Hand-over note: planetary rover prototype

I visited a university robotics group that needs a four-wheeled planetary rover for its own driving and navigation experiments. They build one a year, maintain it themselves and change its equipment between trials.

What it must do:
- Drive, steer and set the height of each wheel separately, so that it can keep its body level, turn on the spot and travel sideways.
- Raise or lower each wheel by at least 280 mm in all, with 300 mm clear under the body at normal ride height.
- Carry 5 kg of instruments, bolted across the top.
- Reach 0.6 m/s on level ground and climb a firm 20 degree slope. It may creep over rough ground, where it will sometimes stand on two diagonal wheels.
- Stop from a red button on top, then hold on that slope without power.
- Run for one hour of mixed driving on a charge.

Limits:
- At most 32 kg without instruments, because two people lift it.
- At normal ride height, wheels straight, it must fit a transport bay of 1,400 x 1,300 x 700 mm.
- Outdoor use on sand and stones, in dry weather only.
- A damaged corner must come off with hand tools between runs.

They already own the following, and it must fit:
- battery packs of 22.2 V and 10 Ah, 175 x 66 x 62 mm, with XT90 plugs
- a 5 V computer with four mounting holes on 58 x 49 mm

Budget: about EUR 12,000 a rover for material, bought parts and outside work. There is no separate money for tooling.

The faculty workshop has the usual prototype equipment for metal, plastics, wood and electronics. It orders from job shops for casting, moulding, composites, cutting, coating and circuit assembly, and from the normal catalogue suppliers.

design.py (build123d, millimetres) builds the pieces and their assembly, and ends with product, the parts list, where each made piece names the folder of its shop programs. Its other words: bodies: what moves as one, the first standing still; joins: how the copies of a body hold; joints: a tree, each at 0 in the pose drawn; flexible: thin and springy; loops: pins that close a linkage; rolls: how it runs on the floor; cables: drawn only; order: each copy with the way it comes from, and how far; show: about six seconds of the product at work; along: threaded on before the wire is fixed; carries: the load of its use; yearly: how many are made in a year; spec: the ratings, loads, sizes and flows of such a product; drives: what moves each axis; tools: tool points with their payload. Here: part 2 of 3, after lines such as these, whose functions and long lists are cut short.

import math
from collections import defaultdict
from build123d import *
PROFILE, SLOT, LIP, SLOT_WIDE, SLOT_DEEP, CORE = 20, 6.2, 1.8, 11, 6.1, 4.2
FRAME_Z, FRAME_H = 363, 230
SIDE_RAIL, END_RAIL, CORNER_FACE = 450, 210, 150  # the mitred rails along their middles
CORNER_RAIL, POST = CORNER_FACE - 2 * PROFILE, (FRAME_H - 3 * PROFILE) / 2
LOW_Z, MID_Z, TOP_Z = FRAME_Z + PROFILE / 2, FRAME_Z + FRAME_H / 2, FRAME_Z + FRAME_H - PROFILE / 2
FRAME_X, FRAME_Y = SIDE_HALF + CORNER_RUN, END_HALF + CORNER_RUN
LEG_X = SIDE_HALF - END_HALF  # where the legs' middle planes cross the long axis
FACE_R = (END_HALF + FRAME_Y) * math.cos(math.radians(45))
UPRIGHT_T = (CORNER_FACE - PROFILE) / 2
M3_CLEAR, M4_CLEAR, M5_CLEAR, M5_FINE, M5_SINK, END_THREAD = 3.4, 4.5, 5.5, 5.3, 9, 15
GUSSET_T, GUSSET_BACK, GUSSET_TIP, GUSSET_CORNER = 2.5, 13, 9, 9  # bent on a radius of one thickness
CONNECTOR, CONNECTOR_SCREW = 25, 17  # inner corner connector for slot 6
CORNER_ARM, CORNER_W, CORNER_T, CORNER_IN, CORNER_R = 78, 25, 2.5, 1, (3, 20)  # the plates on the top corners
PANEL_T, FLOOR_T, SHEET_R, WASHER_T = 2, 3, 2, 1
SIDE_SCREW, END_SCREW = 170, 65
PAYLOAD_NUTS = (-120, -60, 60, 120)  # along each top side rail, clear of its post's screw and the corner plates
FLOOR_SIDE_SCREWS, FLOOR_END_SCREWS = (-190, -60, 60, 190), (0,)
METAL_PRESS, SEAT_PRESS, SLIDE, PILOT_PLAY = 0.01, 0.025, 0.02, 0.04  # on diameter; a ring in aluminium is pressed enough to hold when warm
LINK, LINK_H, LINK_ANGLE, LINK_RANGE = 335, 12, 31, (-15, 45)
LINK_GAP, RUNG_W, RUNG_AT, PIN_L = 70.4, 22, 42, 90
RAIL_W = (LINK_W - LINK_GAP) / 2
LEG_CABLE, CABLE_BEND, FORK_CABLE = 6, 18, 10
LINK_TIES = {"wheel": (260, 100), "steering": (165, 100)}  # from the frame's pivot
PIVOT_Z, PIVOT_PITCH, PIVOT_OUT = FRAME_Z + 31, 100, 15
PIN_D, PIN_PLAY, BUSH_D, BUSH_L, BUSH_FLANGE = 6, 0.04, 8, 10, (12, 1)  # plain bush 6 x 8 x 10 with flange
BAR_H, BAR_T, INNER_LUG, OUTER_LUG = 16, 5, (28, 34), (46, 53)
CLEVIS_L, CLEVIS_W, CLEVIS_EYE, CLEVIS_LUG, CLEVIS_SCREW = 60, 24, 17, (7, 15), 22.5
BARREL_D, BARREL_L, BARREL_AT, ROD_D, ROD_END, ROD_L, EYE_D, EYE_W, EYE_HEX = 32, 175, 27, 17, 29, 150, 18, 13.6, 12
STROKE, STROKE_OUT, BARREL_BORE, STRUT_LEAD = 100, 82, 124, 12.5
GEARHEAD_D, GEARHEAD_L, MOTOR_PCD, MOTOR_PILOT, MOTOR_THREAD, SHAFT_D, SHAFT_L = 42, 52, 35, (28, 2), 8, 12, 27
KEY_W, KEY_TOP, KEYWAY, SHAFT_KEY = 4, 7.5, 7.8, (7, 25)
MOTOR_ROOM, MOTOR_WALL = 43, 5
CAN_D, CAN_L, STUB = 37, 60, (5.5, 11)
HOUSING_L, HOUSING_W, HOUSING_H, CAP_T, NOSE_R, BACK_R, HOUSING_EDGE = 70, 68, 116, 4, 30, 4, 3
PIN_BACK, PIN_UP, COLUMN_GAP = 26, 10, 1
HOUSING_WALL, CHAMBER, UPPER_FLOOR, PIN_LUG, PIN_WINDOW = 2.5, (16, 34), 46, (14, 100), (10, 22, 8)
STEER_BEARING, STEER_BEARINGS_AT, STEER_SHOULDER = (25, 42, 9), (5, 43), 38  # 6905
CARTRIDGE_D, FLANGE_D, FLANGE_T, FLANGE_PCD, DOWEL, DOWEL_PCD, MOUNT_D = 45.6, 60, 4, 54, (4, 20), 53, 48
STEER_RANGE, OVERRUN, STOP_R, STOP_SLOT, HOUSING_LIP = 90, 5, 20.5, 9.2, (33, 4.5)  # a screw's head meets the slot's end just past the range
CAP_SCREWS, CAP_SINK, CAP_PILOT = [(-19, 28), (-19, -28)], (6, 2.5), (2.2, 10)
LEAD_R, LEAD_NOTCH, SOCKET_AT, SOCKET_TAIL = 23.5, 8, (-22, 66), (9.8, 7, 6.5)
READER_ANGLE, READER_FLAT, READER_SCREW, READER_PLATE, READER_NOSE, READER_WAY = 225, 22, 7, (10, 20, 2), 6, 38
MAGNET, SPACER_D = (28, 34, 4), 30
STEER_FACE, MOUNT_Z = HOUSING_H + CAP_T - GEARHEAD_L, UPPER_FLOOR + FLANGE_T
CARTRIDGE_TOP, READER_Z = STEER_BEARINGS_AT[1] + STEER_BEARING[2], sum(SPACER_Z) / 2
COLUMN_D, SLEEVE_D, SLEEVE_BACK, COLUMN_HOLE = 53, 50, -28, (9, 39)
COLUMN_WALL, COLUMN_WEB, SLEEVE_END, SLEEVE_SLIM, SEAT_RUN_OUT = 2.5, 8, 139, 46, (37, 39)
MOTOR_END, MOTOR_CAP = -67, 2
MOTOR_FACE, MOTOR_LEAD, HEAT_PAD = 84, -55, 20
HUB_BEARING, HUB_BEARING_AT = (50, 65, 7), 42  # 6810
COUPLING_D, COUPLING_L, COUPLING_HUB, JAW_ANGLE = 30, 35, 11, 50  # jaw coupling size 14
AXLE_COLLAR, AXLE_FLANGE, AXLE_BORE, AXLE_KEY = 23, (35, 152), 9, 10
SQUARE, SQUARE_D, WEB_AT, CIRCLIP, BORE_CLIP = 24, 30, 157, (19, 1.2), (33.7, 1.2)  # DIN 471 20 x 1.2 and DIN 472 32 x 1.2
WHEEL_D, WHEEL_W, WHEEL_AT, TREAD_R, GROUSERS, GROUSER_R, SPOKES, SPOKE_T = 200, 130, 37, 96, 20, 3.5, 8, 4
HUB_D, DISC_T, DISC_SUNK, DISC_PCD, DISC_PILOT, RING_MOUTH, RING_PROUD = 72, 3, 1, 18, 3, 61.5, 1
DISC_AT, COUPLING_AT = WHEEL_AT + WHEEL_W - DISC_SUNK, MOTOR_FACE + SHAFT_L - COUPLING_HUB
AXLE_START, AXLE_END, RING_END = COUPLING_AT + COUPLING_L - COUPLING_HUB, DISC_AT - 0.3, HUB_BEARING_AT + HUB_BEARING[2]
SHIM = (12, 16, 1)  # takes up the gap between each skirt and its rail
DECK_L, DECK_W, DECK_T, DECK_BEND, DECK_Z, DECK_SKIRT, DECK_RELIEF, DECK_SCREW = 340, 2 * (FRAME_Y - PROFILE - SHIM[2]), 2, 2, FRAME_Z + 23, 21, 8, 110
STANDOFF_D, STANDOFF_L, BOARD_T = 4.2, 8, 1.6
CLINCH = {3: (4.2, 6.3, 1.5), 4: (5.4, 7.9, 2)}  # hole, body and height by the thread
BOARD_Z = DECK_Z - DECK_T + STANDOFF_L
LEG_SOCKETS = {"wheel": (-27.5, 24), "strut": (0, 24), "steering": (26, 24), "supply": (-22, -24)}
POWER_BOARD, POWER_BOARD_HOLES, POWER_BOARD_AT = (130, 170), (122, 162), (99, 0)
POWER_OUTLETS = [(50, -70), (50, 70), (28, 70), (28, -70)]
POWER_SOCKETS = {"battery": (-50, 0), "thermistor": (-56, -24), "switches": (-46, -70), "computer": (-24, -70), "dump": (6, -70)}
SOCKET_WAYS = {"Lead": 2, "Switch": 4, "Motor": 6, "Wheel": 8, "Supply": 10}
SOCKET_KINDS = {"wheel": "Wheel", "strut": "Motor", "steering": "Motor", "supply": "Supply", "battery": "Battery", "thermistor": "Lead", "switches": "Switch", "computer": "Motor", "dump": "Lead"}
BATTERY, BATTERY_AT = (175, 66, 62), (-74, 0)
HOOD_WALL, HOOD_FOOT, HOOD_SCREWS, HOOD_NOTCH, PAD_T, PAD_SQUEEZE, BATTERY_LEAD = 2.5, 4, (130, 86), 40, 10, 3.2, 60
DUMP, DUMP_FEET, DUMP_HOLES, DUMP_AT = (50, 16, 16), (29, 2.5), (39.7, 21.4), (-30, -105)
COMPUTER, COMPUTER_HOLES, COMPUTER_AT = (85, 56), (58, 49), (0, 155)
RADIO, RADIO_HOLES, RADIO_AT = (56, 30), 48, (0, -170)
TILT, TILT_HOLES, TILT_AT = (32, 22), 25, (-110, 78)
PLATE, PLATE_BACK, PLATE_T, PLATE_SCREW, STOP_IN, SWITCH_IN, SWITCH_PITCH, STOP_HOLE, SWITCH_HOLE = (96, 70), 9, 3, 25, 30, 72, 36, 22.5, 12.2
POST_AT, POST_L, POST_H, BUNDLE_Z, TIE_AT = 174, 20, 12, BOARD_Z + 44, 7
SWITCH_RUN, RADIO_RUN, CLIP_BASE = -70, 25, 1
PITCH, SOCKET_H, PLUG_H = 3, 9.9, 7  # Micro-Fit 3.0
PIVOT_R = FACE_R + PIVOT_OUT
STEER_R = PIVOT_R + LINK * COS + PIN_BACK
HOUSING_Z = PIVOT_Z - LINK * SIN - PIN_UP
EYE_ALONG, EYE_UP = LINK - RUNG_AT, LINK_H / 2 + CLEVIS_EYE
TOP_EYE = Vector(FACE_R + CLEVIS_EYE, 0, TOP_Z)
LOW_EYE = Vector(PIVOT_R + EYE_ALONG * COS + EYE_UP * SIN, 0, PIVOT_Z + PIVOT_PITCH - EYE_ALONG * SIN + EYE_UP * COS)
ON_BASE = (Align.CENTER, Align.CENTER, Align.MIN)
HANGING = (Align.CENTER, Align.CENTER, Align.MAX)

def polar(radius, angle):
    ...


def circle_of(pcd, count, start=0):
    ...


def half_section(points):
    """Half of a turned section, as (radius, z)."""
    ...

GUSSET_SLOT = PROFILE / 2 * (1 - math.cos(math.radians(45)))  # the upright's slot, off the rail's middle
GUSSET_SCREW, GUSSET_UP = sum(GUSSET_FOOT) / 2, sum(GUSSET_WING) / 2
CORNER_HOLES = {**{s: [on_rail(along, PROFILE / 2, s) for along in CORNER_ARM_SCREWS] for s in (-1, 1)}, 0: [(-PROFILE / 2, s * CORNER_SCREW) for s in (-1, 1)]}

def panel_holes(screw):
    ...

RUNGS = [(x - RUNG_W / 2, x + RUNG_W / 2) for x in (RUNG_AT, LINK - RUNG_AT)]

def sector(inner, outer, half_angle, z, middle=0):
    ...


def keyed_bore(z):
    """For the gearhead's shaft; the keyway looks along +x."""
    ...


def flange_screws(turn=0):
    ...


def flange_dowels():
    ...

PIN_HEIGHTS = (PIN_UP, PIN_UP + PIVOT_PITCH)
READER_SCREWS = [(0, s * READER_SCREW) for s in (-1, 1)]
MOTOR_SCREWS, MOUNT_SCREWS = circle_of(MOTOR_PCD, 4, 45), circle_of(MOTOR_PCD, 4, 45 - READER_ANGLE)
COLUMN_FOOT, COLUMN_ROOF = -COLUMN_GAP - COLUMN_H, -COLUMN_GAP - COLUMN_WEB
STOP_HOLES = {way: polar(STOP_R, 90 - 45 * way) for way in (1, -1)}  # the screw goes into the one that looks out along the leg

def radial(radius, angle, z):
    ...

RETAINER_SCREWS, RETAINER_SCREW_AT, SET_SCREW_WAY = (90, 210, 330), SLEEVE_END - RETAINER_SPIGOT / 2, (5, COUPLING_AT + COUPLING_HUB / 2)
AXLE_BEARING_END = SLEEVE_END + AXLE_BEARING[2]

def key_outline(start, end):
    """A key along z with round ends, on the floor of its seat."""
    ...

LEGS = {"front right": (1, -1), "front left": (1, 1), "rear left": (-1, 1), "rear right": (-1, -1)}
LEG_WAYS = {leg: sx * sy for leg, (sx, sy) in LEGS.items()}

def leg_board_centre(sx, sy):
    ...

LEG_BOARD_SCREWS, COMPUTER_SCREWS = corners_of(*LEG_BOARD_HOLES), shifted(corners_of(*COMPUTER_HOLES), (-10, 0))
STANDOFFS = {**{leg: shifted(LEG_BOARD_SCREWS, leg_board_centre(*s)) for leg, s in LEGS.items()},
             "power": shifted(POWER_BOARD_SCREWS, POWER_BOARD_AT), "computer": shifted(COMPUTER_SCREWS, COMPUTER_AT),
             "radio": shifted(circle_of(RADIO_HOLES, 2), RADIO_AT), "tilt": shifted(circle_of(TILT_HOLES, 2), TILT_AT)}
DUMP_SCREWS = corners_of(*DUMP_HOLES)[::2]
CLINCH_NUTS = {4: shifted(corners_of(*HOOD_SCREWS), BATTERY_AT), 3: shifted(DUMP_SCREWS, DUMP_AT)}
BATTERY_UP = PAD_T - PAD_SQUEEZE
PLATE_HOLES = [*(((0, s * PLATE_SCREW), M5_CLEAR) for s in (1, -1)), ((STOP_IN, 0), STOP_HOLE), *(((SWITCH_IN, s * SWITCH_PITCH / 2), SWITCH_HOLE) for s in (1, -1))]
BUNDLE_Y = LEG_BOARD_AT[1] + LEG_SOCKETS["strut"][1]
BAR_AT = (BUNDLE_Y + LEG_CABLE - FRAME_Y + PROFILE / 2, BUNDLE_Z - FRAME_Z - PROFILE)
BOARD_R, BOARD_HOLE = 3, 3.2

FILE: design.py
def make_lock_nut():
    with BuildPart() as nut:
        with BuildSketch():
            RegularPolygon(4, 6, major_radius=False)
        extrude(amount=6.2)
        revolve(half_section([(2.5, 0), (4, 0), (4.7, 0.55), (4.7, 4.15), (4, 4.7), (3.75, 4.7), (3.2, 6.2), (2.5, 6.2)]), Axis.Z, mode=Mode.INTERSECT)
    return nut.part


def tube(bore, outside, z0, z1):
    with BuildPart() as ring:
        with BuildSketch(Plane.XY.offset(z0)):
            Circle(outside / 2)
            Circle(bore / 2, mode=Mode.SUBTRACT)
        extrude(amount=z1 - z0)
    return ring.part


def make_clinch_nut(d):
    hole, body, height = CLINCH[d]
    with BuildPart() as nut:
        revolve(half_section([(d / 2, -0.9), (hole / 2, -0.9), (hole / 2, 0), (body / 2, 0), (body / 2, height), (d / 2, height)]), Axis.Z)
    return nut.part


def make_dowel():
    r, length = DOWEL[0] / 2, DOWEL[1]
    with BuildPart() as dowel:
        revolve(half_section([(0, 0), (r - 0.4, 0), (r, 0.4), (r, length - 0.4), (r - 0.4, length), (0, length)]), Axis.Z)
    return dowel.part


def make_shim():
    """Its slot opens toward +y."""
    with BuildPart() as shim:
        with BuildSketch():
            Rectangle(*SHIM[:2])
            with Locations((0, SHIM[1] / 2)):
                SlotCenterToCenter(SHIM[1], M5_CLEAR, rotation=90, mode=Mode.SUBTRACT)
        extrude(amount=SHIM[2])
    return shim.part


NUT_DEEP = (0.5, 4.8)
NUT_SIDE = [(2.9, -NUT_DEEP[0]), (2.9, -LIP), (5, -LIP), (5, -3.5), (3.7, -NUT_DEEP[1])]
NUT_SECTION = NUT_SIDE[::-1] + [(-y, z) for y, z in NUT_SIDE]


def make_slot_nut():
    """z = 0 is the profile's face; it slides along x."""
    with BuildPart() as nut:
        with BuildSketch(Plane.YZ):
            Polygon(*NUT_SECTION, align=None)
        extrude(amount=5, both=True)
        Hole(2.5)
    return nut.part


def make_corner_connector():
    """One leg lies along x in the slot of the face z = 0, the other along z in that of the face x = 0."""
    with BuildPart() as connector:
        with BuildSketch(Plane.YZ.offset(0.2)):
            Polygon(*NUT_SECTION, align=None)
        extrude(amount=CONNECTOR - 0.2)
        with BuildSketch(Plane.YX.offset(NUT_DEEP[1])):
            Polygon(*NUT_SECTION, align=None)
        extrude(amount=-CONNECTOR - NUT_DEEP[1])
        with Locations((0, 0, -sum(NUT_DEEP) / 2)):
            Box(2 * LIP, 2 * NUT_SIDE[0][0], NUT_DEEP[1] - NUT_DEEP[0])
        with Locations((CONNECTOR_SCREW, 0, 0), Plane((0, 0, CONNECTOR_SCREW), z_dir=(1, 0, 0))):
            Hole(2.5, SLOT_DEEP)
    return connector.part


def make_bush():
    """z = 0 is the face under the flange."""
    d, t = BUSH_FLANGE
    with BuildPart() as bush:
        revolve(half_section([(PIN_D / 2, t - BUSH_L), (BUSH_D / 2 - 0.3, t - BUSH_L), (BUSH_D / 2 + 0.01, t - BUSH_L + 0.6), (BUSH_D / 2 + 0.01, 0), (d / 2, 0), (d / 2, t), (PIN_D / 2, t)]), Axis.Z)
    return bush.part


TIE_W, TIE_T = 2.5, 1


def make_cable_tie():
    """Drawn shut round three cables and the post's bar."""
    with BuildPart() as tie:
        with BuildSketch(Plane.YZ):
            RectangleRounded(2 * (LEG_CABLE + TIE_T), 3 * LEG_CABLE + 2 * TIE_T, LEG_CABLE / 2 + TIE_T)
            RectangleRounded(2 * LEG_CABLE, 3 * LEG_CABLE, LEG_CABLE / 2, mode=Mode.SUBTRACT)
        extrude(amount=TIE_W / 2, both=True)
        with Locations((0, 0, 1.5 * LEG_CABLE)):
            Box(4.5, 4, 4, align=ON_BASE)
    return tie.part


def make_link_tie():
    """Drawn shut round a link's rail and the cable under it."""
    with BuildPart() as tie:
        with BuildSketch(Plane.YZ):
            Rectangle(RAIL_W, LINK_H)
            with Locations((0, -(LINK_H + LEG_CABLE) / 2)):
                Circle(LEG_CABLE / 2)
            inside = make_hull()
            offset(amount=TIE_T)
            add(inside, mode=Mode.SUBTRACT)
        extrude(amount=TIE_W / 2, both=True)
        with Locations((0, 0, LINK_H / 2)):
            Box(4.5, 4, 4, align=ON_BASE)
    return tie.part


def make_cable_clip():
    """Holds leads of 3 mm that run along x."""
    with BuildPart() as clip:
        Box(14, 14, CLIP_BASE, align=ON_BASE)
        with BuildSketch(Plane.YZ):
            Polygon((3.2, CLIP_BASE), (4.4, CLIP_BASE), (4.4, 5), (-3.4, 5), (-4.6, 5.6), (-5, 4.8), (-3.6, 3.4), (-3.2, 4), (3.2, 4), align=None)
        extrude(amount=3, both=True)
    return clip.part


def make_inner_ring(bore, outside, width):
    r, race = bore / 2, bore / 2 + 0.16 * (outside - bore)
    with BuildPart() as ring:
        revolve(half_section([(r + 0.3, 0), (race, 0), (race, width), (r + 0.3, width), (r, width - 0.3), (r, 0.3)]), Axis.Z)
    return ring.part


def make_outer_ring(bore, outside, width):
    """With its balls and seals."""
    r, seal, race = outside / 2, bore / 2 + 0.16 * (outside - bore) + 0.2, outside / 2 - 0.16 * (outside - bore)
    with BuildPart() as ring:
        revolve(half_section([(seal, 0.3), (race, 0.3), (race, 0), (r - 0.3, 0), (r, 0.3), (r, width - 0.3), (r - 0.3, width), (race, width), (race, width - 0.3), (seal, width - 0.3)]), Axis.Z)
    return ring.part


def make_spindle_nut():
    with BuildPart() as nut:
        revolve(half_section([(12.5, 0), (15, 0), (19, 1.5), (19, 7), (12.5, 7)]), Axis.Z)
        with PolarLocations(19, 4, 45):
            Box(4, 5, 14, mode=Mode.SUBTRACT)
    return nut.part


def make_circlip():
    with BuildPart() as clip:
        with BuildSketch():
            with Locations((-0.5, 0)):
                Circle(CIRCLIP[0] / 2 + 2.1)
            with Locations((11.3, 2.8), (11.3, -2.8)):
                Circle(2)
                Circle(1, mode=Mode.SUBTRACT)
            Circle(CIRCLIP[0] / 2, mode=Mode.SUBTRACT)
            Rectangle(CIRCLIP[0], 2, align=(Align.MIN, Align.CENTER), mode=Mode.SUBTRACT)
        extrude(amount=CIRCLIP[1])
    return clip.part


def make_bore_clip():
    with BuildPart() as clip:
        with BuildSketch():
            Circle(BORE_CLIP[0] / 2)
            with Locations((0.6, 0)):
                Circle(BORE_CLIP[0] / 2 - 2.4, mode=Mode.SUBTRACT)
            with Locations(polar(14, 20), polar(14, -20)):
                Circle(2)
                Circle(1, mode=Mode.SUBTRACT)
            Rectangle(BORE_CLIP[0], 6, align=(Align.MIN, Align.CENTER), mode=Mode.SUBTRACT)
        extrude(amount=BORE_CLIP[1])
    return clip.part


JAW_L, JAW_R = COUPLING_L - 2 * COUPLING_HUB, SHAFT_D / 2 + 2


def make_coupling_hub():
    """z = 0 is the face on which its two jaws stand."""
    with BuildPart() as hub:
        Cylinder(COUPLING_D / 2, COUPLING_HUB, align=HANGING)
        for angle in (45, 225):
            extrude(sector(JAW_R, COUPLING_D / 2, JAW_ANGLE / 2, 0, angle), JAW_L - 1, dir=(0, 0, 1))
        extrude(keyed_bore(0), -COUPLING_HUB, mode=Mode.SUBTRACT)
        with Locations(radial(COUPLING_D / 2, 0, -COUPLING_HUB / 2)):
            Hole(2, COUPLING_D / 2)  # M4
    return hub.part


def make_coupling_spider():
    with BuildPart() as spider:
        Cylinder(COUPLING_D / 2, JAW_L - 0.5, align=ON_BASE)
        for k in range(4):
            extrude(sector(JAW_R - 0.2, COUPLING_D, JAW_ANGLE / 2, 0, 45 + 90 * k), JAW_L, dir=(0, 0, 1), mode=Mode.SUBTRACT)
        Hole(SHAFT_D / 2 - 1)
    return spider.part


def make_axle_key():
    with BuildPart() as key:
        extrude(key_outline(AXLE_START - KEY_W, AXLE_START + AXLE_KEY), KEY_W)
        split(bisect_by=Plane.XY.offset(AXLE_START))
    return key.part


SIGN = (30, 30, 0.2)


def make_heat_sign():
    """Bent round the column, on the side of +x; heights are the housing's."""
    r = COLUMN_D / 2
    with BuildPart() as sign:
        extrude(sector(r, r + SIGN[2], math.degrees(SIGN[0] / COLUMN_D), (COLUMN_FOOT - SIGN[1]) / 2), SIGN[1], dir=(0, 0, 1))
    return sign.part


def gearmotor(rear):
    """The face is z = 0 and the shaft leaves along +z; rear: the section behind the gearhead."""
    r, pilot, bore = GEARHEAD_D / 2, (MOTOR_PILOT[0] - PILOT_PLAY) / 2, SHAFT_D / 2 + 0.02
    with BuildPart() as motor:
        revolve(half_section([(0, -12), (bore + 2, -12), (bore + 2, -8), (bore, -8), (bore, MOTOR_PILOT[1]), (pilot, MOTOR_PILOT[1]), (pilot, 0), (r - 0.5, 0), (r, -0.5), (r, 0.5 - GEARHEAD_L),
                              (r - 0.5, -GEARHEAD_L), (CAN_D / 2, -GEARHEAD_L), *rear]), Axis.Z)
        with Locations(*MOTOR_SCREWS):
            Hole(2, MOTOR_THREAD)
    return motor.part


STEER_TERMINAL = (CAN_D / 2 + 2.4, GEARHEAD_L + CAN_L - 10)


def make_steering_motor():
    end, r = -GEARHEAD_L - CAN_L, CAN_D / 2
    with BuildPart() as motor:
        add(gearmotor([(r, end + 1.5), (r - 1.5, end), (STUB[0] / 2, end), (STUB[0] / 2, end - STUB[1] + 0.5), (STUB[0] / 2 - 0.5, end - STUB[1]), (0, end - STUB[1])]))
        with Locations((0, r + 1.3, -STEER_TERMINAL[1])):
            Box(7, 4.6, 7, align=HANGING)  # the lead's terminal block
    return motor.part


def make_wheel_motor():
    end = MOTOR_END + MOTOR_CAP - MOTOR_FACE
    return gearmotor([(CAN_D / 2, end), (0, end)])


def make_encoder_cap():
    with BuildPart() as cap:
        revolve(half_section([(0, 0), (CAN_D / 2, 0), (CAN_D / 2, 1 - MOTOR_CAP), (CAN_D / 2 - 1, -MOTOR_CAP), (2.5, -MOTOR_CAP), (2, -MOTOR_CAP - 2), (0, -MOTOR_CAP - 2)]), Axis.Z)
    return cap.part


def make_motor_shaft():
    r = (SHAFT_D - SLIDE) / 2
    with BuildPart() as shaft:
        revolve(half_section([(0, -11.95), (r + 1.9, -11.95), (r + 1.9, -8.05), (r, -8.05), (r, SHAFT_L - 0.5), (r - 0.5, SHAFT_L), (0, SHAFT_L)]), Axis.Z)
        extrude(key_outline(*SHAFT_KEY), KEY_W)
    return shaft.part


def strut_end(length, section):
    """An eye about y at the origin, on a hexagon shank along z, and the round body beyond it."""
    with BuildPart() as end:
        with BuildSketch(Plane.XY.offset(EYE_D / 4)):
            RegularPolygon(EYE_HEX / 2, 6, major_radius=False)
        extrude(amount=length - EYE_D / 4)
        with Locations(Plane.XZ):
            Cylinder(EYE_D / 2, EYE_W)
            Hole(PIN_D / 2)
        revolve(half_section(section), Axis.Z)
    return end.part


def make_strut_barrel():
    r, bore, end = BARREL_D / 2, ROD_D / 2 + 0.05, BARREL_AT + BARREL_L
    return strut_end(BARREL_AT, [(0, BARREL_AT), (r - 1, BARREL_AT), (r, BARREL_AT + 1), (r, end - 1), (r - 1, end), (bore, end), (bore, end - BARREL_BORE), (0, end - BARREL_BORE)])


def make_strut_rod():
    r, end = ROD_D / 2, ROD_END + ROD_L
    return strut_end(ROD_END, [(0, ROD_END), (r - 0.5, ROD_END), (r, ROD_END + 0.5), (r, end), (0, end)])


READER_H = 5


def make_read_head():
    """Lies on the cartridge's flat; its nose looks through the wall at the magnet."""
    with BuildPart() as head:
        with BuildSketch():
            RectangleRounded(*READER_PLATE[:2], 2)
            with Locations(*READER_SCREWS):
                Circle(1.35, mode=Mode.SUBTRACT)
        extrude(amount=READER_PLATE[2])
        Box(8, 8, READER_H, align=ON_BASE)
        Cylinder(READER_NOSE / 2 - 0.1, READER_FLAT - MAGNET[1] / 2 - 1, align=HANGING)
    return head.part


DUMP_TAG = 10


def make_dump_resistor():
    length, _, height = DUMP
    with BuildPart() as resistor:
        Box(*DUMP, align=ON_BASE)
        fillet(resistor.edges().filter_by(Axis.X).group_by(Axis.Z)[-1], 4)
        for x, y in DUMP_SCREWS:
            with Locations((x, math.copysign(DUMP_FEET[0] / 4, y), 0)):
                Box(length - DUMP_HOLES[0], DUMP_FEET[0] / 2, DUMP_FEET[1], align=ON_BASE)
        with Locations((0, 0, height)), Locations(*DUMP_SCREWS):
            CounterBoreHole(BOARD_HOLE / 2, 3, height - DUMP_FEET[1])
        with Locations(Plane.YZ), Locations((0, height / 2)):
            Cylinder(1.2, length + 2 * DUMP_TAG)
    return resistor.part


def make_battery():
    with BuildPart() as pack:
        Box(*BATTERY, align=ON_BASE)
        fillet(pack.edges().filter_by(Axis.X), 3)
    return pack.part


def module(size, holes, d, blocks):
    """A bought board with its larger parts as blocks (x, y, length, width, height)."""
    with BuildPart() as board:
        with BuildSketch():
            RectangleRounded(*size, BOARD_R)
            with Locations(*holes):
                Circle(d / 2, mode=Mode.SUBTRACT)
        extrude(amount=BOARD_T)
        for x, y, *block in blocks:
            with Locations((x, y, BOARD_T)):
                Box(*block, align=ON_BASE)
    return board.part


COMPUTER_PORTS = {"supply": (-24, -20, 14, 7, 9), "tilt": (-24, 20, 12, 6, 9), "radio": (2, -20, 12, 6, 9)}
RADIO_PORT, TILT_PORT = (-14, 0, 6, 12, 7), (0, 6, 10, 5, 7)


def make_computer():
    return module(COMPUTER, COMPUTER_SCREWS, 2.75, [(34, 18, 21, 16, 13.5), (36, -1, 17, 13, 16), (36, -19, 17, 13, 16), (-12, 0, 24, 24, 11), *COMPUTER_PORTS.values()])


def make_radio():
    with BuildPart() as radio:
        add(module(RADIO, circle_of(RADIO_HOLES, 2), BOARD_HOLE, [(2, 0, 20, 22, 4), RADIO_PORT]))
        with Locations((15, 9, BOARD_T)):
            Cylinder(4, 100, align=ON_BASE)
        fillet(radio.edges().group_by(Axis.Z)[-1], 3)
    return radio.part


def make_tilt_sensor():
    return module(TILT, circle_of(TILT_HOLES, 2), BOARD_HOLE, [(0, -3, 5, 5, 1.2), TILT_PORT])


STOP_BELOW, SWITCH_BELOW = 45, 28


def make_stop_button():
    """z = 0 is the plate's upper face."""
    with BuildPart() as button:
        revolve(half_section([(0, -STOP_BELOW), (10.5, -STOP_BELOW), (10.5, -14), (11, -14), (11, 0), (14.5, 0), (14.5, 5), (9, 6), (9, 12), (20, 12), (20, 17), (17, 21), (10, 23), (0, 23.5)]), Axis.Z)
    return button.part


def panel_switch():
    with BuildPart() as switch:
        revolve(half_section([(0, -SWITCH_BELOW), (5.5, -SWITCH_BELOW), (5.5, -12), (6, -12), (6, 0), (8, 0), (8, 3), (0, 3)]), Axis.Z)
    return switch.part


def make_master_switch():
    with BuildPart() as switch:
        add(panel_switch())
        with Locations((0, 0, 3)):
            Box(14, 3, 14, align=ON_BASE)
    return switch.part


def make_start_button():
    with BuildPart() as button:
        add(panel_switch())
        Cylinder(4.5, 5, align=ON_BASE)
    return button.part


def make_panel_nut(d, flats):
    with BuildPart() as nut:
        with BuildSketch():
            RegularPolygon(flats / 2, 6, major_radius=False)
            Circle(d / 2, mode=Mode.SUBTRACT)
        extrude(amount=4)
    return nut.part


def keyed(length, width, z):
    """A plug's nose or a socket's mouth, with two corners cut as its key."""
    with BuildSketch(Plane.XY.offset(z)) as shape:
        Rectangle(length, width)
        chamfer(shape.vertices().group_by(Axis.X)[0], width / 4)
    return shape.sketch


def make_socket(ways):
    length = PITCH * ways / 2
    with BuildPart() as socket:
        Box(length + 3.6, 7.4, SOCKET_H, align=ON_BASE)
        extrude(keyed(length + 0.3, 5.8, SOCKET_H), -PLUG_H, mode=Mode.SUBTRACT)
        with BuildSketch(Plane.YZ):
            Polygon((3.7, 6), (4.4, 6), (4.4, 6.6), (3.7, 8.6), align=None)  # the latch's ramp
        extrude(amount=1.2, both=True)
    return socket.part


def make_housing_socket():
    """Snaps into the housing's wall, whose outer face is z = 0."""
    half = SOCKET_TAIL[0] / 2
    with BuildPart() as socket:
        add(make_socket(SOCKET_WAYS["Motor"]))
        Box(*SOCKET_TAIL, align=HANGING)
        with BuildSketch(Plane.XZ):
            Polygon((-half - 0.5, -HOUSING_WALL), (-half, -HOUSING_WALL - 3), (half, -HOUSING_WALL - 3), (half + 0.5, -HOUSING_WALL), align=None)  # the barbs
        extrude(amount=2, both=True)
    return socket.part


def make_plug(ways):
    """Origin as its socket's."""
    length, top = PITCH * ways / 2, SOCKET_H + PLUG_H
    with BuildPart() as plug:
        with Locations((0, 0, SOCKET_H)):
            Box(length + 0.8, 7.4, PLUG_H, align=ON_BASE)
        extrude(keyed(length + 0.1, 5.6, SOCKET_H), 0.3 - PLUG_H)
        with BuildSketch(Plane.YZ):
            Polygon((3.7, top), (3.7, top - 1.5), (4.5, top - 1.5), (4.5, 5.95), (3.8, 5.95), (3.8, 5.4), (4.6, 4), (5.4, 4), (5.4, top), align=None)  # the latch
        extrude(amount=1.7, both=True)
    return plug.part


XT90 = (21, 10, 18, 11)  # length, width, the socket's height, the plug's above it


def make_battery_socket():
    with BuildPart() as socket:
        extrude(keyed(XT90[0], XT90[1], 0), XT90[2])
        extrude(keyed(XT90[0] - 1.6, XT90[1] - 1.6, XT90[2]), -8, mode=Mode.SUBTRACT)
    return socket.part


def make_battery_plug():
    with BuildPart() as plug:
        extrude(keyed(XT90[0], XT90[1], XT90[2]), XT90[3])
        extrude(keyed(XT90[0] - 1.58, XT90[1] - 1.58, XT90[2]), -7.5)
    return plug.part


# =============================================================================== places, joins and order of assembly
places, bodies, nuts_in = defaultdict(list), defaultdict(list), defaultdict(list)
joins, joints, loops, drives, cables, wheels = [], [], [], [], [], []
X, Y, Z = Vector(1, 0, 0), Vector(0, 1, 0), Vector(0, 0, 1)


def put(piece, place, body="frame"):
    """Places one more copy, and gives its name."""
    places[piece].append(place)
    bodies[body].append(copy := f"{piece}-{len(places[piece])}")
    return copy


def facing(origin, z, x=None):
    return Plane(Vector(*origin), x_dir=x, z_dir=z).location


def point(frame, *xyz):
    return (frame * Pos(*xyz)).position


def way(frame, direction=Z):
    return point(frame, *direction) - frame.position


def numbers(vector):
    return [round(v, 4) + 0 for v in vector]


def step(copies, direction=None, travel=0):
    copies = [copies] if isinstance(copies, str) else list(copies)
    return {"put": copies} if direction is None else {"put": copies, "from": numbers(Vector(direction).normalized()), "travel": travel}


def group(name, steps, direction=None, travel=0):
    return [{"group": name, "steps": steps}, step("@" + name, direction, travel)]


def pattern(piece, frame, points, body, travel):
    """The step for like fasteners that all come along the frame's z."""
    return step([put(piece, frame * Pos(*p), body) for p in points], way(frame), travel)


def joined(copies, other, how):
    joins.extend([copy, other, how] for copy in copies)


def slot_screws(piece, grip, seats, travel=16):
    """A slot nut and a screw at each (profile, place on its face); x lies along the slot."""
    for profile, seat in seats:
        nuts_in[profile].append(put("Slot nut", seat))
    return step([put(piece, seat * Pos(0, 0, grip)) for _, seat in seats], way(seats[0][1]), travel)


def leg_frame(sx, sy):
    """x runs out along the leg, y along the corner face."""
    return Location((sx * LEG_X, 0, 0), (0, 0, math.degrees(math.atan2(sy, sx))))


# ---- the frame's profiles
corners, walls = {}, {}
for leg, signs in LEGS.items():
    base, r = leg_frame(*signs), FACE_R - PROFILE / 2
    corners[leg] = {"uprights": {s: put("Upright", base * facing((r, s * UPRIGHT_T, MID_Z), s * Y, Z)) for s in (-1, 1)},
                    "rails": {z: put("Corner rail", base * facing((r, 0, z), Z, Y)) for z in (LOW_Z, TOP_Z)}}
for wall, turn, out, length in (("front", -90, FRAME_X, END_RAIL), ("left", 0, FRAME_Y, SIDE_RAIL), ("rear", 90, FRAME_X, END_RAIL), ("right", 180, FRAME_Y, SIDE_RAIL)):
    base, side = Rot(0, 0, turn) * Pos(0, out - PROFILE / 2, 0), length == SIDE_RAIL  # x along the wall, y outward
    walls[wall] = {"base": base, "length": length, "side": side,
                   "rails": {z: put("Side rail" if side else "End rail", base * Pos(0, 0, z) * Rot(0, 180 * (z == LOW_Z), 0)) for z in ((LOW_Z, MID_Z, TOP_Z) if side else (LOW_Z, TOP_Z))}}


def gusset_steps(wall, end):
    """The gussets at one end of a wall, each with a screw into its rail and one into the upright."""
    base, length, steps = walls[wall]["base"], walls[wall]["length"], []
    corner = point(base, end * length / 2, 0, MID_Z)
    upright = f"Upright-{1 + min(range(8), key=lambda k: (places['Upright'][k].position - corner).length)}"
    for z, rail in walls[wall]["rails"].items():
        up = 1 if z == LOW_Z else -1
        hand, seat = -end * up, base * facing((end * length / 2, 0, z + up * PROFILE / 2), up * Z, -end * X)
        steps += [step(put("Right gusset" if hand > 0 else "Left gusset", seat), way(seat, (1, 0, 0.4)), 14),
                  slot_screws("Panel screw", GUSSET_T, [(rail, seat * Pos(GUSSET_SCREW, 0, 0))]),
                  slot_screws("Panel screw", GUSSET_T, [(upright, seat * facing((-GUSSET_SLOT, hand * GUSSET_SLOT, GUSSET_UP), (1, hand, 0), Z))])]
    return steps


gussets = {(wall, end): gusset_steps(wall, end) for wall in walls for end in (-1, 1)}

corner_plate_steps = []
for leg, (sx, sy) in LEGS.items():
    top = leg_frame(sx, sy) * Pos(FACE_R, 0, FRAME_Z + FRAME_H)
    under = {0: corners[leg], sx * sy: walls["left" if sy > 0 else "right"], -sx * sy: walls["front" if sx > 0 else "rear"]}
    seats = [(under[s]["rails"][TOP_Z], top * Location((*p, 0), (0, 0, 90 + 45 * s))) for s, holes in CORNER_HOLES.items() for p in holes]
    corner_plate_steps += [step(put("Corner plate", top), Z, 20), slot_screws("Panel screw", CORNER_T, seats)]

# ---- nuts for the payload, which their spring balls hold in the top slots until a screw does
for wall in (walls["left"], walls["right"]):
    payload_nuts = [put("Slot nut", wall["base"] * Pos(x, 0, FRAME_Z + FRAME_H)) for x in PAYLOAD_NUTS]
    nuts_in[wall["rails"][TOP_Z]].extend(payload_nuts)
    joined(payload_nuts, wall["rails"][TOP_Z], "snap")

# ---- floor and panels
floor_seats, panel_steps = [], []
for wall in walls.values():
    base, rails, side = wall["base"], wall["rails"], wall["side"]
    floor_seats += [(rails[LOW_Z], base * facing((x, 0, FRAME_Z), -Z, X)) for x in (FLOOR_SIDE_SCREWS if side else FLOOR_END_SCREWS)]
    outside = base * facing((0, PROFILE / 2, MID_Z), Y, -X)
    seats = [(rails[TOP_Z if y > 0 else LOW_Z], outside * Pos(x, y, 0)) for x, y in panel_holes(SIDE_SCREW if side else END_SCREW)]
    panel_steps += [step(put("Side panel" if side else "End panel", outside), way(outside), 30), step([put("Washer", seat * Pos(0, 0, PANEL_T)) for _, seat in seats], way(outside), 10),
                    slot_screws("Panel screw", PANEL_T + WASHER_T, seats)]
floor_steps = [step(put("Floor", facing((0, 0, FRAME_Z), -Z, X)), -Z, 30), slot_screws("Panel screw", FLOOR_T, floor_seats)]

# ---- the deck with its boards, the battery and the switches
under_deck, board_plane = facing((0, 0, DECK_Z - DECK_T), -Z, X), Pos(0, 0, BOARD_Z)
deck = put("Deck", Pos(0, 0, DECK_Z))
pressed = [put("Computer standoff" if name == "computer" else "Standoff", Pos(x, y, DECK_Z - DECK_T)) for name, holes in STANDOFFS.items() for x, y in holes]
pressed += [put("Clinch nut" if size == 4 else "Small clinch nut", under_deck * Pos(x, -y, 0)) for size, holes in CLINCH_NUTS.items() for x, y in holes]
joined(pressed, deck, "press")
deck_steps = group("deck", [step(deck), step(pressed, -Z, 15)], -Z, 60)
for wall in (walls["left"], walls["right"]):
    seats = [(wall["rails"][LOW_Z], wall["base"] * facing((x, -PROFILE / 2, LOW_Z), -Y, X)) for x in (-DECK_SCREW, DECK_SCREW)]
    deck_steps += [step([put("Shim", seat) for _, seat in seats], -Z, 25), slot_screws("Panel screw", SHIM[2] + DECK_T, seats)]
board_steps, plugs = [], []


def fit_board(piece, place, name, sockets):
    """A board with its sockets on its standoffs; gives the place where each plug's cable leaves."""
    board, fitted, tails = put(piece, place), [], {}
    for key, (kind, centre) in sockets.items():
        seat = place * Pos(*centre, BOARD_T) * Rot(0, 0, 90 if kind == "Battery" else 0)
        fitted.append(put(f"{kind} socket", seat))
        plugs.append(put(f"{kind} plug", seat))
        joins.extend([[fitted[-1], board, "solder"], [plugs[-1], fitted[-1], "press" if kind == "Battery" else "snap"]])
        tails[key] = point(seat, 0, 0, XT90[2] + XT90[3] if kind == "Battery" else SOCKET_H + PLUG_H)
    board_steps.extend(group(f"{name} board", [step(board), step(fitted, Z, 10)], Z, 230) if sockets else [step(board, Z, 230)])
    board_steps.append(pattern("Computer screw" if name == "computer" else "Board screw", board_plane * Pos(0, 0, BOARD_T), STANDOFFS[name], "frame", 12))
    return tails


leg_tails = {leg: fit_board("Leg board", board_plane * Pos(*leg_board_centre(sx, sy)) * Rot(0, 0, 90 - 90 * sy), leg,
                            {key: (SOCKET_KINDS[key], centre) for key, centre in LEG_SOCKETS.items()}) for leg, (sx, sy) in LEGS.items()}
power_tails = fit_board("Power board", board_plane * Pos(*POWER_BOARD_AT), "power",
                        {**{leg: ("Supply", centre) for leg, centre in zip(LEGS, POWER_OUTLETS)}, **{key: (SOCKET_KINDS[key], centre) for key, centre in POWER_SOCKETS.items()}})
for piece, name, centre in (("Computer", "computer", COMPUTER_AT), ("Radio", "radio", RADIO_AT), ("Tilt sensor", "tilt", TILT_AT)):
    fit_board(piece, board_plane * Pos(*centre), name, {})
battery_place = Pos(*BATTERY_AT, DECK_Z)
pad = put("Battery pad", battery_place)
joined([pad], deck, "glue")

board_steps += [step(pad, Z, 230), step(put("Battery", battery_place * Pos(0, 0, BATTERY_UP)), Z, 230), step(put("Battery hood", battery_place), Z, 230),
                pattern("Hood screw", Pos(0, 0, DECK_Z + HOOD_FOOT), CLINCH_NUTS[4], "frame", 15),
                step(put("Dump resistor", Pos(*DUMP_AT, DECK_Z)), Z, 230), pattern("Small screw", Pos(0, 0, DECK_Z + DUMP_FEET[1]), CLINCH_NUTS[3], "frame", 25)]
plate_place = Pos(PROFILE / 2 - FRAME_X, 0, FRAME_Z + FRAME_H)
switches = {name: plate_place * Pos(*centre, PLATE_T) for name, (centre, _) in zip(("Stop button", "Master switch", "Start button"), PLATE_HOLES[2:])}
board_steps += group("switch plate", [step(put("Switch plate", plate_place)), step([put(name, place) for name, place in switches.items()], Z, 55),
                                      step([put("Stop button nut" if name == "Stop button" else "Master switch nut", place * facing((0, 0, -PLATE_T), -Z, X)) for name, place in switches.items()], -Z, 50)], Z, 60)
board_steps += [slot_screws("Panel screw", PLATE_T, [(walls["rear"]["rails"][TOP_Z], plate_place * facing((*centre, 0), Z, Y)) for centre, _ in PLATE_HOLES[:2]]), step(plugs, Z, 20)]
for sx, sy in LEGS.values():
    wall = walls["left" if sy > 0 else "right"]
    seat = wall["base"] * Pos(sx * sy * POST_AT, 0, FRAME_Z + PROFILE)
    post, tie = put("Cable post", seat), put("Cable tie", seat * Pos(sx * sy * TIE_AT, BAR_AT[0] - LEG_CABLE / 2, BAR_AT[1]))
    joined([tie], post, "tie")
    board_steps += [step(post, Z, 8), slot_screws("Frame screw", BAR_T, [(wall["rails"][LOW_Z], seat)], 65), {"put": [tie], "in_place": "tied"}]
clips = [put("Cable clip", Pos(x, SWITCH_RUN, DECK_Z)) for x in (-160, -45)] + [put("Cable clip", Location((RADIO_RUN, y, DECK_Z), (0, 0, 90))) for y in (-40, 50)]
joined(clips, deck, "glue")
board_steps.append(step(clips, Z, 230))


def bearing(name, place, inner_body, outer_body):
    return [put(f"{name} inner ring", place, inner_body), put(f"{name} outer ring", place, outer_body)]


def wheel_drive(leg, axis_place, turning):
    """Gearmotor, coupling and axle go into the sleeve."""
    steered, rolling, out = f"{leg} knuckle", f"{leg} wheel", way(axis_place)
    motor = [put("Wheel motor", axis_place * Pos(0, 0, MOTOR_FACE), steered), put("Wheel motor shaft", turning * Pos(0, 0, MOTOR_FACE), rolling),
             put("Wheel encoder cap", axis_place * Pos(0, 0, MOTOR_END + MOTOR_CAP), steered)]
    pad, retainer, axle, key = put("Heat pad", axis_place, steered), put("Bearing retainer", axis_place, steered), put("Axle", turning, rolling), put("Axle key", turning, rolling)
    rings = bearing("Axle bearing", axis_place * Pos(0, 0, SLEEVE_END), rolling, steered)
    clips = put("Circlip", turning * Pos(0, 0, SLEEVE_END - CIRCLIP[1]), rolling), put("Bore circlip", axis_place * Pos(0, 0, AXLE_BEARING_END), steered)
    joins.extend([[pad, motor[0], "glue"], [rings[0], axle, "press"], [rings[1], retainer, "press"], [clips[0], axle, "snap"], [clips[1], retainer, "snap"]])
    drives.append({"joint": f"{leg} wheel", "by": motor[:2], "rated": 4.5, "peak": 9, "speed": 420, "brake": True})

    def hub(place, travel):
        return [step(put("Coupling hub", place, rolling), way(place), travel), step(put("Set screw", place * facing((KEY_TOP + 6, 0, -COUPLING_HUB / 2), X), rolling), Z, 22)]

    driving = turning * Pos(0, 0, COUPLING_AT + COUPLING_HUB)
    screws = [axis_place * radial(SLEEVE_SLIM / 2, angle, RETAINER_SCREW_AT).location for angle in RETAINER_SCREWS]
    return [*group(f"{leg} wheel motor", [step(motor), step(pad, -out, 65)], -out, 145), pattern("Motor screw", axis_place * Pos(0, 0, MOTOR_FACE + MOTOR_WALL), MOTOR_SCREWS, steered, 65),
            *hub(driving, 45), step(put("Coupling spider", driving, rolling), out, 35),
            *group(f"{leg} axle", [step(retainer), step(rings, out, 15), step(clips[1], out, 10), step(axle, out, 35), step(clips[0], -out, 20), step(key, -out, 15),
                                   *hub(turning * facing((0, 0, AXLE_START), -Z, X), 15)], out, 35),
            *(step(put("Small screw", screw, steered), way(screw), 10) for screw in screws)]


def steering_drive(leg, housing_place, knuckle_place):
    """The housing with its bearings comes down over the spindle; nut, gearmotor and cap follow."""
    fixed, steered, turned = f"{leg} housing", f"{leg} knuckle", housing_place * Rot(0, 0, READER_ANGLE)
    housing, cartridge, spacer = put("Steering housing", housing_place, fixed), put("Bearing cartridge", turned, fixed), put("Bearing spacer", housing_place, steered)
    low, high = (bearing("Steering bearing", housing_place * Pos(0, 0, z), steered, fixed) for z in STEER_BEARINGS_AT)
    magnet, reader = put("Encoder magnet", housing_place * Pos(0, 0, READER_Z - MAGNET[2] / 2), steered), turned * facing((READER_FLAT, 0, READER_Z), X, Y)
    inserts = pattern("Insert M3", housing_place * Pos(0, 0, UPPER_FLOOR), flange_screws(READER_ANGLE), fixed, 80)  # knurled, and melted in
    dowels = pattern("Dowel", turned * Pos(0, 0, MOUNT_Z + FLANGE_T - DOWEL[1]), flange_dowels(), fixed, 25)
    face, outlet = facing((0, 0, STEER_FACE), -Z, X), housing_place * facing((-HOUSING_L / 2, *SOCKET_AT), -X, -Y)
    motor = [put("Steering motor", housing_place * face, fixed), put("Steering motor shaft", knuckle_place * face, steered)]
    socket, plug = put("Housing socket", outlet, fixed), put("Motor plug", outlet, fixed)
    joined([low[1], high[1], *dowels["put"]], cartridge, "press")
    joined(inserts["put"], housing, "press")
    joins.extend([[magnet, spacer, "glue"], [socket, housing, "snap"], [plug, socket, "snap"]])
    drives.append({"joint": f"{leg} steering", "by": motor, "rated": 10.5, "peak": 19, "speed": 80})  # the wheel's drive loads it with 7.5 N m, 15 at peak, on the tread's outer edge
    unit = [step(cartridge), dowels, step(low, -Z, 15), *group(f"{leg} spacer", [step(spacer), step(magnet, Z, 20)], Z, 45), step(high, Z, 15),
            step(put("Read head", reader, fixed), way(reader), 12), pattern("Read head screw", reader * Pos(0, 0, READER_PLATE[2]), READER_SCREWS, fixed, 10)]
    return [*group(f"{leg} housing", [step(housing), inserts, *group(f"{leg} cartridge", unit, Z, 115)], Z, 70),
            step(put("Spindle nut", housing_place * Pos(0, 0, CARTRIDGE_TOP), steered), Z, 70),
            *group(f"{leg} steering motor", [step(put("Motor mount", turned, fixed)), step(motor, Z, 35), pattern("Motor screw", housing_place * face * Pos(0, 0, MOTOR_WALL), MOTOR_SCREWS, fixed, 30)], Z, 80),
            pattern("Mount screw", turned * Pos(0, 0, MOUNT_Z + FLANGE_T), flange_screws(), fixed, 160), step(socket, way(outlet), 12), step(plug, way(outlet), 15),
            step(put("Housing cap", housing_place * Pos(0, 0, HOUSING_H), fixed), Z, 80),
            pattern("Tapping screw", housing_place * Pos(0, 0, HOUSING_H + CAP_T - CAP_SINK[1]), CAP_SCREWS, fixed, 20)]


def corner_module(leg, housing_place, axis_place):
    """Knuckle, both drives and the wheel. axis_place: z along the wheel's axis, y up."""
    steered, rolling, out, turning = f"{leg} knuckle", f"{leg} wheel", way(axis_place), axis_place * Rot(0, 0, 90)  # the keys of axle and shaft look up
    knuckle_place = facing(housing_place.position, Z, out.cross(Z))
    knuckle, sleeve = put("Knuckle", knuckle_place, steered), put("Motor sleeve", axis_place, steered)
    joined([sleeve], knuckle, "weld")  # a TIG fillet round the saddle
    sign_place = knuckle_place * Rot(0, 0, 90 - 90 * LEG_WAYS[leg])  # looks away from the rover's middle, fore or aft
    sign = put("Heat sign", sign_place, steered)
    joined([sign], knuckle, "glue")
    steps = [step(knuckle), step(sleeve, -Z, 40), pattern("Stop screw", knuckle_place * Pos(0, 0, -COLUMN_GAP), [STOP_HOLES[LEG_WAYS[leg]]], steered, 15),
             step(sign, way(sign_place, X), 10), *wheel_drive(leg, axis_place, turning), *steering_drive(leg, housing_place, knuckle_place)]
    wheel, ring = put("Wheel", turning, rolling), put("Hub ring", turning, rolling)
    hub_bearing = bearing("Hub bearing", axis_place * Pos(0, 0, HUB_BEARING_AT), steered, rolling)
    joins.extend([[ring, wheel, "glue"], [hub_bearing[1], ring, "press"]])
    wheels.append([f"{leg} wheel", wheel])
    return [*steps, *group(f"{leg} wheel", [step(wheel), *group(f"{leg} hub ring", [step(ring), step(hub_bearing, out, 15)], -out, 20)], out, 140),
            step(put("Hub disc", turning * Pos(0, 0, DISC_AT), rolling), out, 15), pattern("Hub screw", turning * Pos(0, 0, DISC_AT + DISC_T), circle_of(DISC_PCD, 4), rolling, 20)]


def shoulder_bolt(piece, head, length, body):
    """A shoulder screw whose head bears at head, and its lock nut."""
    return [step(put(piece, head, body), way(head), length + 14), step(put("Lock nut", head * facing((0, 0, -length), -Z, X), body), -way(head), 12)]


def rounded(body, points, radius):
    """A cable's points and directions along straight runs with round corners."""
    points = [Vector(*p) for p in points]
    runs = [(b - a).normalized() for a, b in zip(points, points[1:])]
    spots = [(points[0], runs[0])]
    for corner, a, b in zip(points[1:], runs, runs[1:]):
        cut = radius * math.tan(math.radians(a.get_angle(b)) / 2)
        spots += [(corner - a * cut, a), (corner + b * cut, b)]
    spots.append((points[-1], runs[-1]))
    return [[body, numbers(p), numbers(d)] for k, (p, d) in enumerate(spots) if k == 0 or (p - spots[k - 1][0]).length > 3]


def spots(body, frame, *rows):
    return [[body, numbers(point(frame, *p)), numbers(way(frame, d).normalized())] for p, d in rows]


def cable(d, through, finish="black rubber"):
    cables.append({"d": d, "finish": finish, "through": through})


def cable_rail(leg, key):
    """Across the lower link: the wheel's cable takes the rail on the side of its motor's tail, and the steering's the other."""
    return LEG_WAYS[leg] * (LINK_GAP + RAIL_W) / 2 * (-1 if key == "wheel" else 1)


def leg_cables(leg, base, lower, housing, axis, barrel):
    fixed, steered, link, tails = f"{leg} housing", f"{leg} knuckle", f"{leg} lower link", leg_tails[leg]
    (sx, sy), nearest = LEGS[leg], sorted(("wheel", "strut", "steering"), key=lambda key: -abs(tails[key].X))
    level, t = {key: BUNDLE_Z + (k - 1) * LEG_CABLE for k, key in enumerate(nearest)}, -LEG_WAYS[leg]

    def onto_board(key):
        """The three cables pass the post one above the other; the lowest drops first."""
        return [(sx * (POST_AT + 25), sy * BUNDLE_Y, level[key]), (tails[key].X, tails[key].Y, level[key]), tails[key]]

    def along_link(key):
        """Tied under a rail, then through the fork close to the pivot's axis, over the bracket and down onto the leg's board."""
        rail, under = cable_rail(leg, key), -(LINK_H + LEG_CABLE) / 2
        fork = math.copysign(FORK_CABLE, rail)
        return [*spots(link, lower, *(((x, rail, under), -X) for x in LINK_TIES[key]), ((RUNGS[0][0], fork, under - 1), -X)),
                *rounded("frame", [point(base, FACE_R, fork, PIVOT_Z + 18), point(base, FACE_R - 36, fork, level[key]), *onto_board(key)], CABLE_BEND)]

    # the wheel motor's lead rises to the link in a free bow, which takes up steering and lift
    cable(LEG_CABLE, [*spots(steered, axis, ((0, CAN_D / 2, MOTOR_LEAD), Y)),
                      *spots(fixed, housing, ((-41, 70 * t, -57), (-0.1, t, 0.3)), ((-45, 106 * t, -24), (-0.1, 0, 1)), ((-58, 70 * t, 14), (-0.45, -0.8 * t, 0.45))), *along_link("wheel")])
    # the steering's cable hangs from the housing's plug in a loop through the link's window
    cable(LEG_CABLE, [*spots(fixed, housing, ((-HOUSING_L / 2 - SOCKET_H - PLUG_H, *SOCKET_AT), -X)),
                      *spots(link, lower, ((260, -8, -8), (-0.3, 0.1, -1)), ((228, -8 * t, -56), (-1, -0.3 * t, 0))), *along_link("steering")])
    # inside the housing, three cores from the read head and two from the motor's terminals meet in the socket
    back, (y, z) = SOCKET_TAIL[2] - HOUSING_L / 2, SOCKET_AT
    cable(2.5, spots(fixed, housing, ((*polar(READER_FLAT + READER_H, READER_ANGLE), READER_Z), (-1, -1, 0)), ((*polar(READER_WAY - 3, READER_ANGLE), READER_Z + 8.8), Z),
                     ((-20.5, y - 2, z - 10), (0.1, 0, 1)), ((back, y - 1, z - 1.5), -X)))
    for s in (-1, 1):
        cable(1.6, spots(fixed, housing, ((s, -STEER_TERMINAL[0], STEER_FACE + STEER_TERMINAL[1]), -Z), ((s, -LEAD_R, HOUSING_H + CAP_T + 8), -Z), ((s, -LEAD_R, 100), -Z), ((back, y + 2 * s, z + 1.5), -X)),
              "dark grey plastic" if s > 0 else "black plastic")
    drop = [(sx * (POST_AT + 55), sy * BUNDLE_Y, z) for z in (TOP_Z - 60, level["strut"])]
    cable(LEG_CABLE, [*spots(f"{leg} barrel", barrel, ((STRUT_LEAD, 0, BARREL_AT), -Z)),
                      *rounded("frame", [*(point(base, r, 0, TOP_Z - 18) for r in (FACE_R + 4, FACE_R - 34)), *drop, *onto_board("strut")[1:]], CABLE_BEND)])


def leg_joints(leg, base, housing, axis, barrel):
    upper, lower, fixed = f"{leg} upper link", f"{leg} lower link", f"{leg} housing"

    def pivot(*xyz):
        return {"at": numbers(point(base, *xyz)), "axis": numbers(way(base, -Y))}

    def joint(name, kind, on, moves, **more):
        joints.append({"name": f"{leg} {name}", "type": kind, "on": on, "moves": moves, **more})

    joint("lift", "hinge", "frame", upper, **pivot(PIVOT_R, 0, PIVOT_Z + PIVOT_PITCH), range=[LINK_ANGLE - LINK_RANGE[1], LINK_ANGLE - LINK_RANGE[0]])
    joint("lower pivot", "hinge", "frame", lower, **pivot(PIVOT_R, 0, PIVOT_Z))
    joint("housing pivot", "hinge", upper, fixed, **pivot(STEER_R - PIN_BACK, 0, HOUSING_Z + PIN_UP + PIVOT_PITCH))
    joint("strut pivot", "hinge", "frame", f"{leg} barrel", **pivot(*TOP_EYE))
    joint("stroke", "slide", f"{leg} barrel", f"{leg} rod", at=numbers(point(barrel, 0, 0, BARREL_AT + BARREL_L)), axis=numbers(way(barrel)), range=[-STROKE_OUT, STROKE - STROKE_OUT])
    joint("steering", "hinge", fixed, f"{leg} knuckle", at=numbers(housing.position), axis=[0, 0, 1], range=[-STEER_RANGE, STEER_RANGE])
    joint("wheel", "hinge", f"{leg} knuckle", f"{leg} wheel", at=numbers(point(axis, 0, 0, WHEEL_AT + WHEEL_W / 2)), axis=[0, 1, 0])
    loops.extend([{"between": [lower, fixed], **pivot(STEER_R - PIN_BACK, 0, HOUSING_Z + PIN_UP)}, {"between": [f"{leg} rod", upper], **pivot(*LOW_EYE)}])


def leg_steps(leg):
    base, sy = leg_frame(*LEGS[leg]), LEGS[leg][1]
    out, steps, link_places, links = way(base, X), [], {}, {}
    # brackets and links
    for level, z in (("lower", PIVOT_Z), ("upper", PIVOT_Z + PIVOT_PITCH)):
        body, seat = f"{leg} {level} link", base * facing((FACE_R, 0, z), X, -Z)
        place = link_places[level] = base * Location((PIVOT_R, 0, z), (0, LINK_ANGLE, 0))
        link = links[level] = put(f"{level.capitalize()} link", place, body)
        parts = [step(link)] + [pattern("Bush", place * facing((0, s * LINK_GAP / 2, 0), -s * Y, X), [(0, 0), (LINK, 0)], body, 14) for s in (-1, 1)]
        joined(parts[1]["put"] + parts[2]["put"], link, "press")
        if level == "upper":
            rung = place * Pos(EYE_ALONG, 0, LINK_H / 2)
            parts += [step(put("Clevis", rung, body), way(rung), 15), pattern("Clevis screw", rung * Pos(0, 0, BAR_T), [(0, CLEVIS_SCREW), (0, -CLEVIS_SCREW)], body, 40)]
        bolts, behind = [(0, s * UPRIGHT_T) for s in (-1, 1)], seat * facing((0, 0, -PROFILE), -Z, X)
        steps += [step(put("Link bracket", seat), out, 20), pattern("Bracket bolt", seat * Pos(0, 0, BAR_T), bolts, "frame", 40), pattern("Washer", behind, bolts, "frame", 12),
                  pattern("Lock nut", behind * Pos(0, 0, WASHER_T), bolts, "frame", 12), *group(body, parts, out, 30)]
        for s in (-1, 1):
            steps += shoulder_bolt("Pivot bolt", base * facing((PIVOT_R, s * OUTER_LUG[1], z), s * Y, X), OUTER_LUG[1] - INNER_LUG[0], "frame")
    # the corner module, on its two pins
    housing_place = base * Pos(STEER_R, 0, HOUSING_Z)
    axis_place = facing((*tuple(housing_place.position)[:2], WHEEL_D / 2), sy * Y, -sy * X)
    steps += group(f"{leg} module", corner_module(leg, housing_place, axis_place), out, 60)
    for z in PIN_HEIGHTS:
        steps += shoulder_bolt("Link pin", housing_place * facing((-PIN_BACK, PIN_L / 2, z), Y, X), PIN_L, f"{leg} housing")
    ties = [put("Link tie", link_places["lower"] * Pos(x, cable_rail(leg, key), 0), f"{leg} lower link") for key in LINK_TIES for x in LINK_TIES[key]]
    joined(ties, links["lower"], "tie")
    steps.append({"put": ties, "in_place": "tied"})
    # the strut
    seat, line = base * facing((FACE_R, 0, TOP_Z), X, -Z), (LOW_EYE - TOP_EYE).normalized()
    barrel_place = base * facing(TOP_EYE, line, Y.cross(line))
    strut = [put("Strut barrel", barrel_place, f"{leg} barrel"), put("Strut rod", base * facing(LOW_EYE, -line, line.cross(Y)), f"{leg} rod")]
    steps += [step(put("Clevis", seat), out, 20), slot_screws("Frame screw", BAR_T, [(corners[leg]["rails"][TOP_Z], seat * facing((0, s * CLEVIS_SCREW, 0), Z, Y)) for s in (-1, 1)]),
              step(strut, out * 0.45 + Z, 60)]
    for eye, body in ((TOP_EYE, "frame"), (LOW_EYE, f"{leg} upper link")):
        steps += shoulder_bolt("Strut bolt", base * facing(eye + Y * CLEVIS_LUG[1], Y, X), 2 * CLEVIS_LUG[1], body)
    leg_joints(leg, base, housing_place, axis_place, barrel_place)
    drives.append({"joint": f"{leg} lift", "by": strut, "rated": 55, "peak": 68, "speed": 5})  # the strut works on an arm of 57 to 89 mm
    leg_cables(leg, base, link_places["lower"], housing_place, axis_place, barrel_place)
    return steps


legs_steps = [s for leg in LEGS for s in leg_steps(leg)]


# ---- the frame's steps come last here, for every slot nut goes in before its profile is closed in
def corner_group(leg):
    base, uprights, rails = leg_frame(*LEGS[leg]), corners[leg]["uprights"], corners[leg]["rails"]
    across = way(base, Y)
    screws = [pattern("Rail screw", base * facing((FACE_R - PROFILE / 2, s * (CORNER_FACE / 2 - SLOT_DEEP), 0), s * Y, Z), [(LOW_Z, 0), (TOP_Z, 0)], "frame", 40) for s in (-1, 1)]
    # a connector in the slots at each end keeps the strut from twisting the top rail
    elbows = [base * facing((FACE_R - PROFILE / 2, s * CORNER_RAIL / 2, TOP_Z - PROFILE / 2), -Z, -s * Y) for s in (-1, 1)]
    top = [step(rails[TOP_Z]), step(nuts_in[rails[TOP_Z]], across, CORNER_RAIL), *(step(put("Corner connector", elbow), way(elbow, -X), CONNECTOR + 5) for elbow in elbows)]
    grubs = [elbow * facing(at, direction) * Pos(0, 0, 6 - SLOT_DEEP) for elbow in elbows for at, direction in (((CONNECTOR_SCREW, 0, 0), Z), ((0, 0, CONNECTOR_SCREW), X))]
    steps = [step(uprights[-1]), step(rails[LOW_Z], across, 20), step(uprights[1], across, 20), step(nuts_in[uprights[-1]] + nuts_in[uprights[1]], Z, FRAME_H),
             *group(f"{leg} top rail", top, Z, PROFILE + CONNECTOR + 5), *screws, *(step(put("Connector screw", grub), way(grub), 8) for grub in grubs)]
    return group(f"{leg} corner", steps, way(base, X), 40)


def wall_group(name):
    base, rails, length = (walls[name][key] for key in ("base", "rails", "length"))
    loaded = {z: [step(rail), step(nuts_in[rail], way(base, X), length + PROFILE)] for z, rail in rails.items()}
    if not walls[name]["side"]:
        return [s for z in rails for s in group(rails[z].replace("-", " ").lower(), loaded[z], way(base, Y), 40)]
    steps = loaded[LOW_Z]
    for z, post_z in ((MID_Z, (LOW_Z + MID_Z) / 2), (TOP_Z, (MID_Z + TOP_Z) / 2)):
        steps += [step(put("Post", base * facing((0, 0, post_z), Y, Z)), Z, 20), *group(rails[z].replace("-", " ").lower(), loaded[z], Z, 20),
                  step(put("Rail screw", base * Pos(0, 0, z + PROFILE / 2 - SLOT_DEEP)), Z, 40)]
    steps.append(step(put("Rail screw", base * facing((0, 0, FRAME_Z + SLOT_DEEP), -Z, X)), -Z, 40))
    return group(f"{name} wall", steps, way(base, Y), 40)


order = []
for leg, before, wall in zip(LEGS, (None, "front", "left", "rear"), walls):
    order += corner_group(leg) + (gussets[before, -1] if before else []) + wall_group(wall) + gussets[wall, 1]
order += gussets["right", -1] + corner_plate_steps + deck_steps + floor_steps + legs_steps + board_steps + panel_steps
order[1] = step(order[1]["put"])

# Supply rails and what hangs on them
#   battery, 22.2 V, 50 A: two 6 mm2 wires with an XT90 plug, by which it is also charged through its own balancing and protection board; its thermistor has a 2-way lead
#   motor rail, 22.2 V, 39 A at most, behind the 50 A main fuse and two 70 A relays in series; 47 ohms across the second charge the bridges' capacitors before it closes
#   each leg, 9.6 A at most, through its own 10 A fuse and two 0.5 mm2 cores of the 10-way supply cable: the three bridges of its board
#   logic rail, 22.2 V, from the pack through its own 3 A fuse and the master switch: the 5 V converter, the run rail, and each leg board by one core
#   run rail, 22.2 V, 1.1 A, behind the stop button; the start button raises it and a small relay holds it, so nothing restarts when the stop is released:
#     the coils of both relays, the four wheel brakes, and an input of each controller
#   5 V, 2 A from the power board's converter: its supervisor, the computer (6-way cable), and through it the radio and the tilt sensor (a 4-way cable each)
#   5 V, 1 A from each leg board's converter: its controller and CAN driver (3.3 V), and the sensors
#   wheel motor, 2.5 A, 4.8 A peak: bridge 1 (6 A); its brake, 0.22 A, applied without current: a high-side switch on the run rail; Hall encoder and thermistor: three inputs
#   strut, 1.5 A, 2.4 A peak, with its own limit switches: bridge 2; its potentiometer gives the leg's angle at once: an analogue input; cable from the barrel
#   steering motor, 1.4 A, 2.4 A peak, and the absolute read head: bridge 3 and a timer input; cable from the plug on the housing
#   the 6-way sockets of strut and steering have one pin-out: motor on 1 and 3, ground on 2, signal on 4, 5 V on 5 (read head), 3.3 V on 6 (potentiometer)
#   the three cables of a leg are 6 mm, with two cores of 0.5 mm2 and six of 0.14; they lie outside, and go on and off with their plugs fitted
#   the supervisor reads the pack's voltage and temperature and the rail behind each relay: it refuses to start on a welded contact, warns of a flat pack,
#     and switches the dump resistor (10 ohms, 2-way plug, 5 A fuse) across the motor rail above 26 V
#   CAN joins computer, supervisor and leg boards. The struts lock themselves, and there is no fan.
def hop(d, start, end, height, *via, radius=18, finish="black rubber"):
    """A cable that leaves one end upright, runs level and meets the other upright."""
    cable(d, rounded("frame", [start, (start.X, start.Y, height), *((x, y, height) for x, y in via), (end.X, end.Y, height), end], radius), finish)


def port(centre, block):
    return Vector(centre[0] + block[0], centre[1] + block[1], BOARD_Z + BOARD_T + block[4])


for leg, (sx, sy) in LEGS.items():
    hop(7, power_tails[leg], leg_tails[leg]["supply"], BOARD_Z + (44 if sx > 0 else 55), *([] if sx > 0 else [(60, sy * 100)]), radius=21)
hop(4, power_tails["computer"], port(COMPUTER_AT, COMPUTER_PORTS["supply"]), BOARD_Z + 38, (power_tails["computer"].X, 80), radius=15)
hop(3, port(TILT_AT, TILT_PORT), port(COMPUTER_AT, COMPUTER_PORTS["tilt"]), BOARD_Z + 26, (-58, 90), (-58, 175), radius=12)
lying, high = DECK_Z + CLIP_BASE + 1.5, BOARD_Z + 28
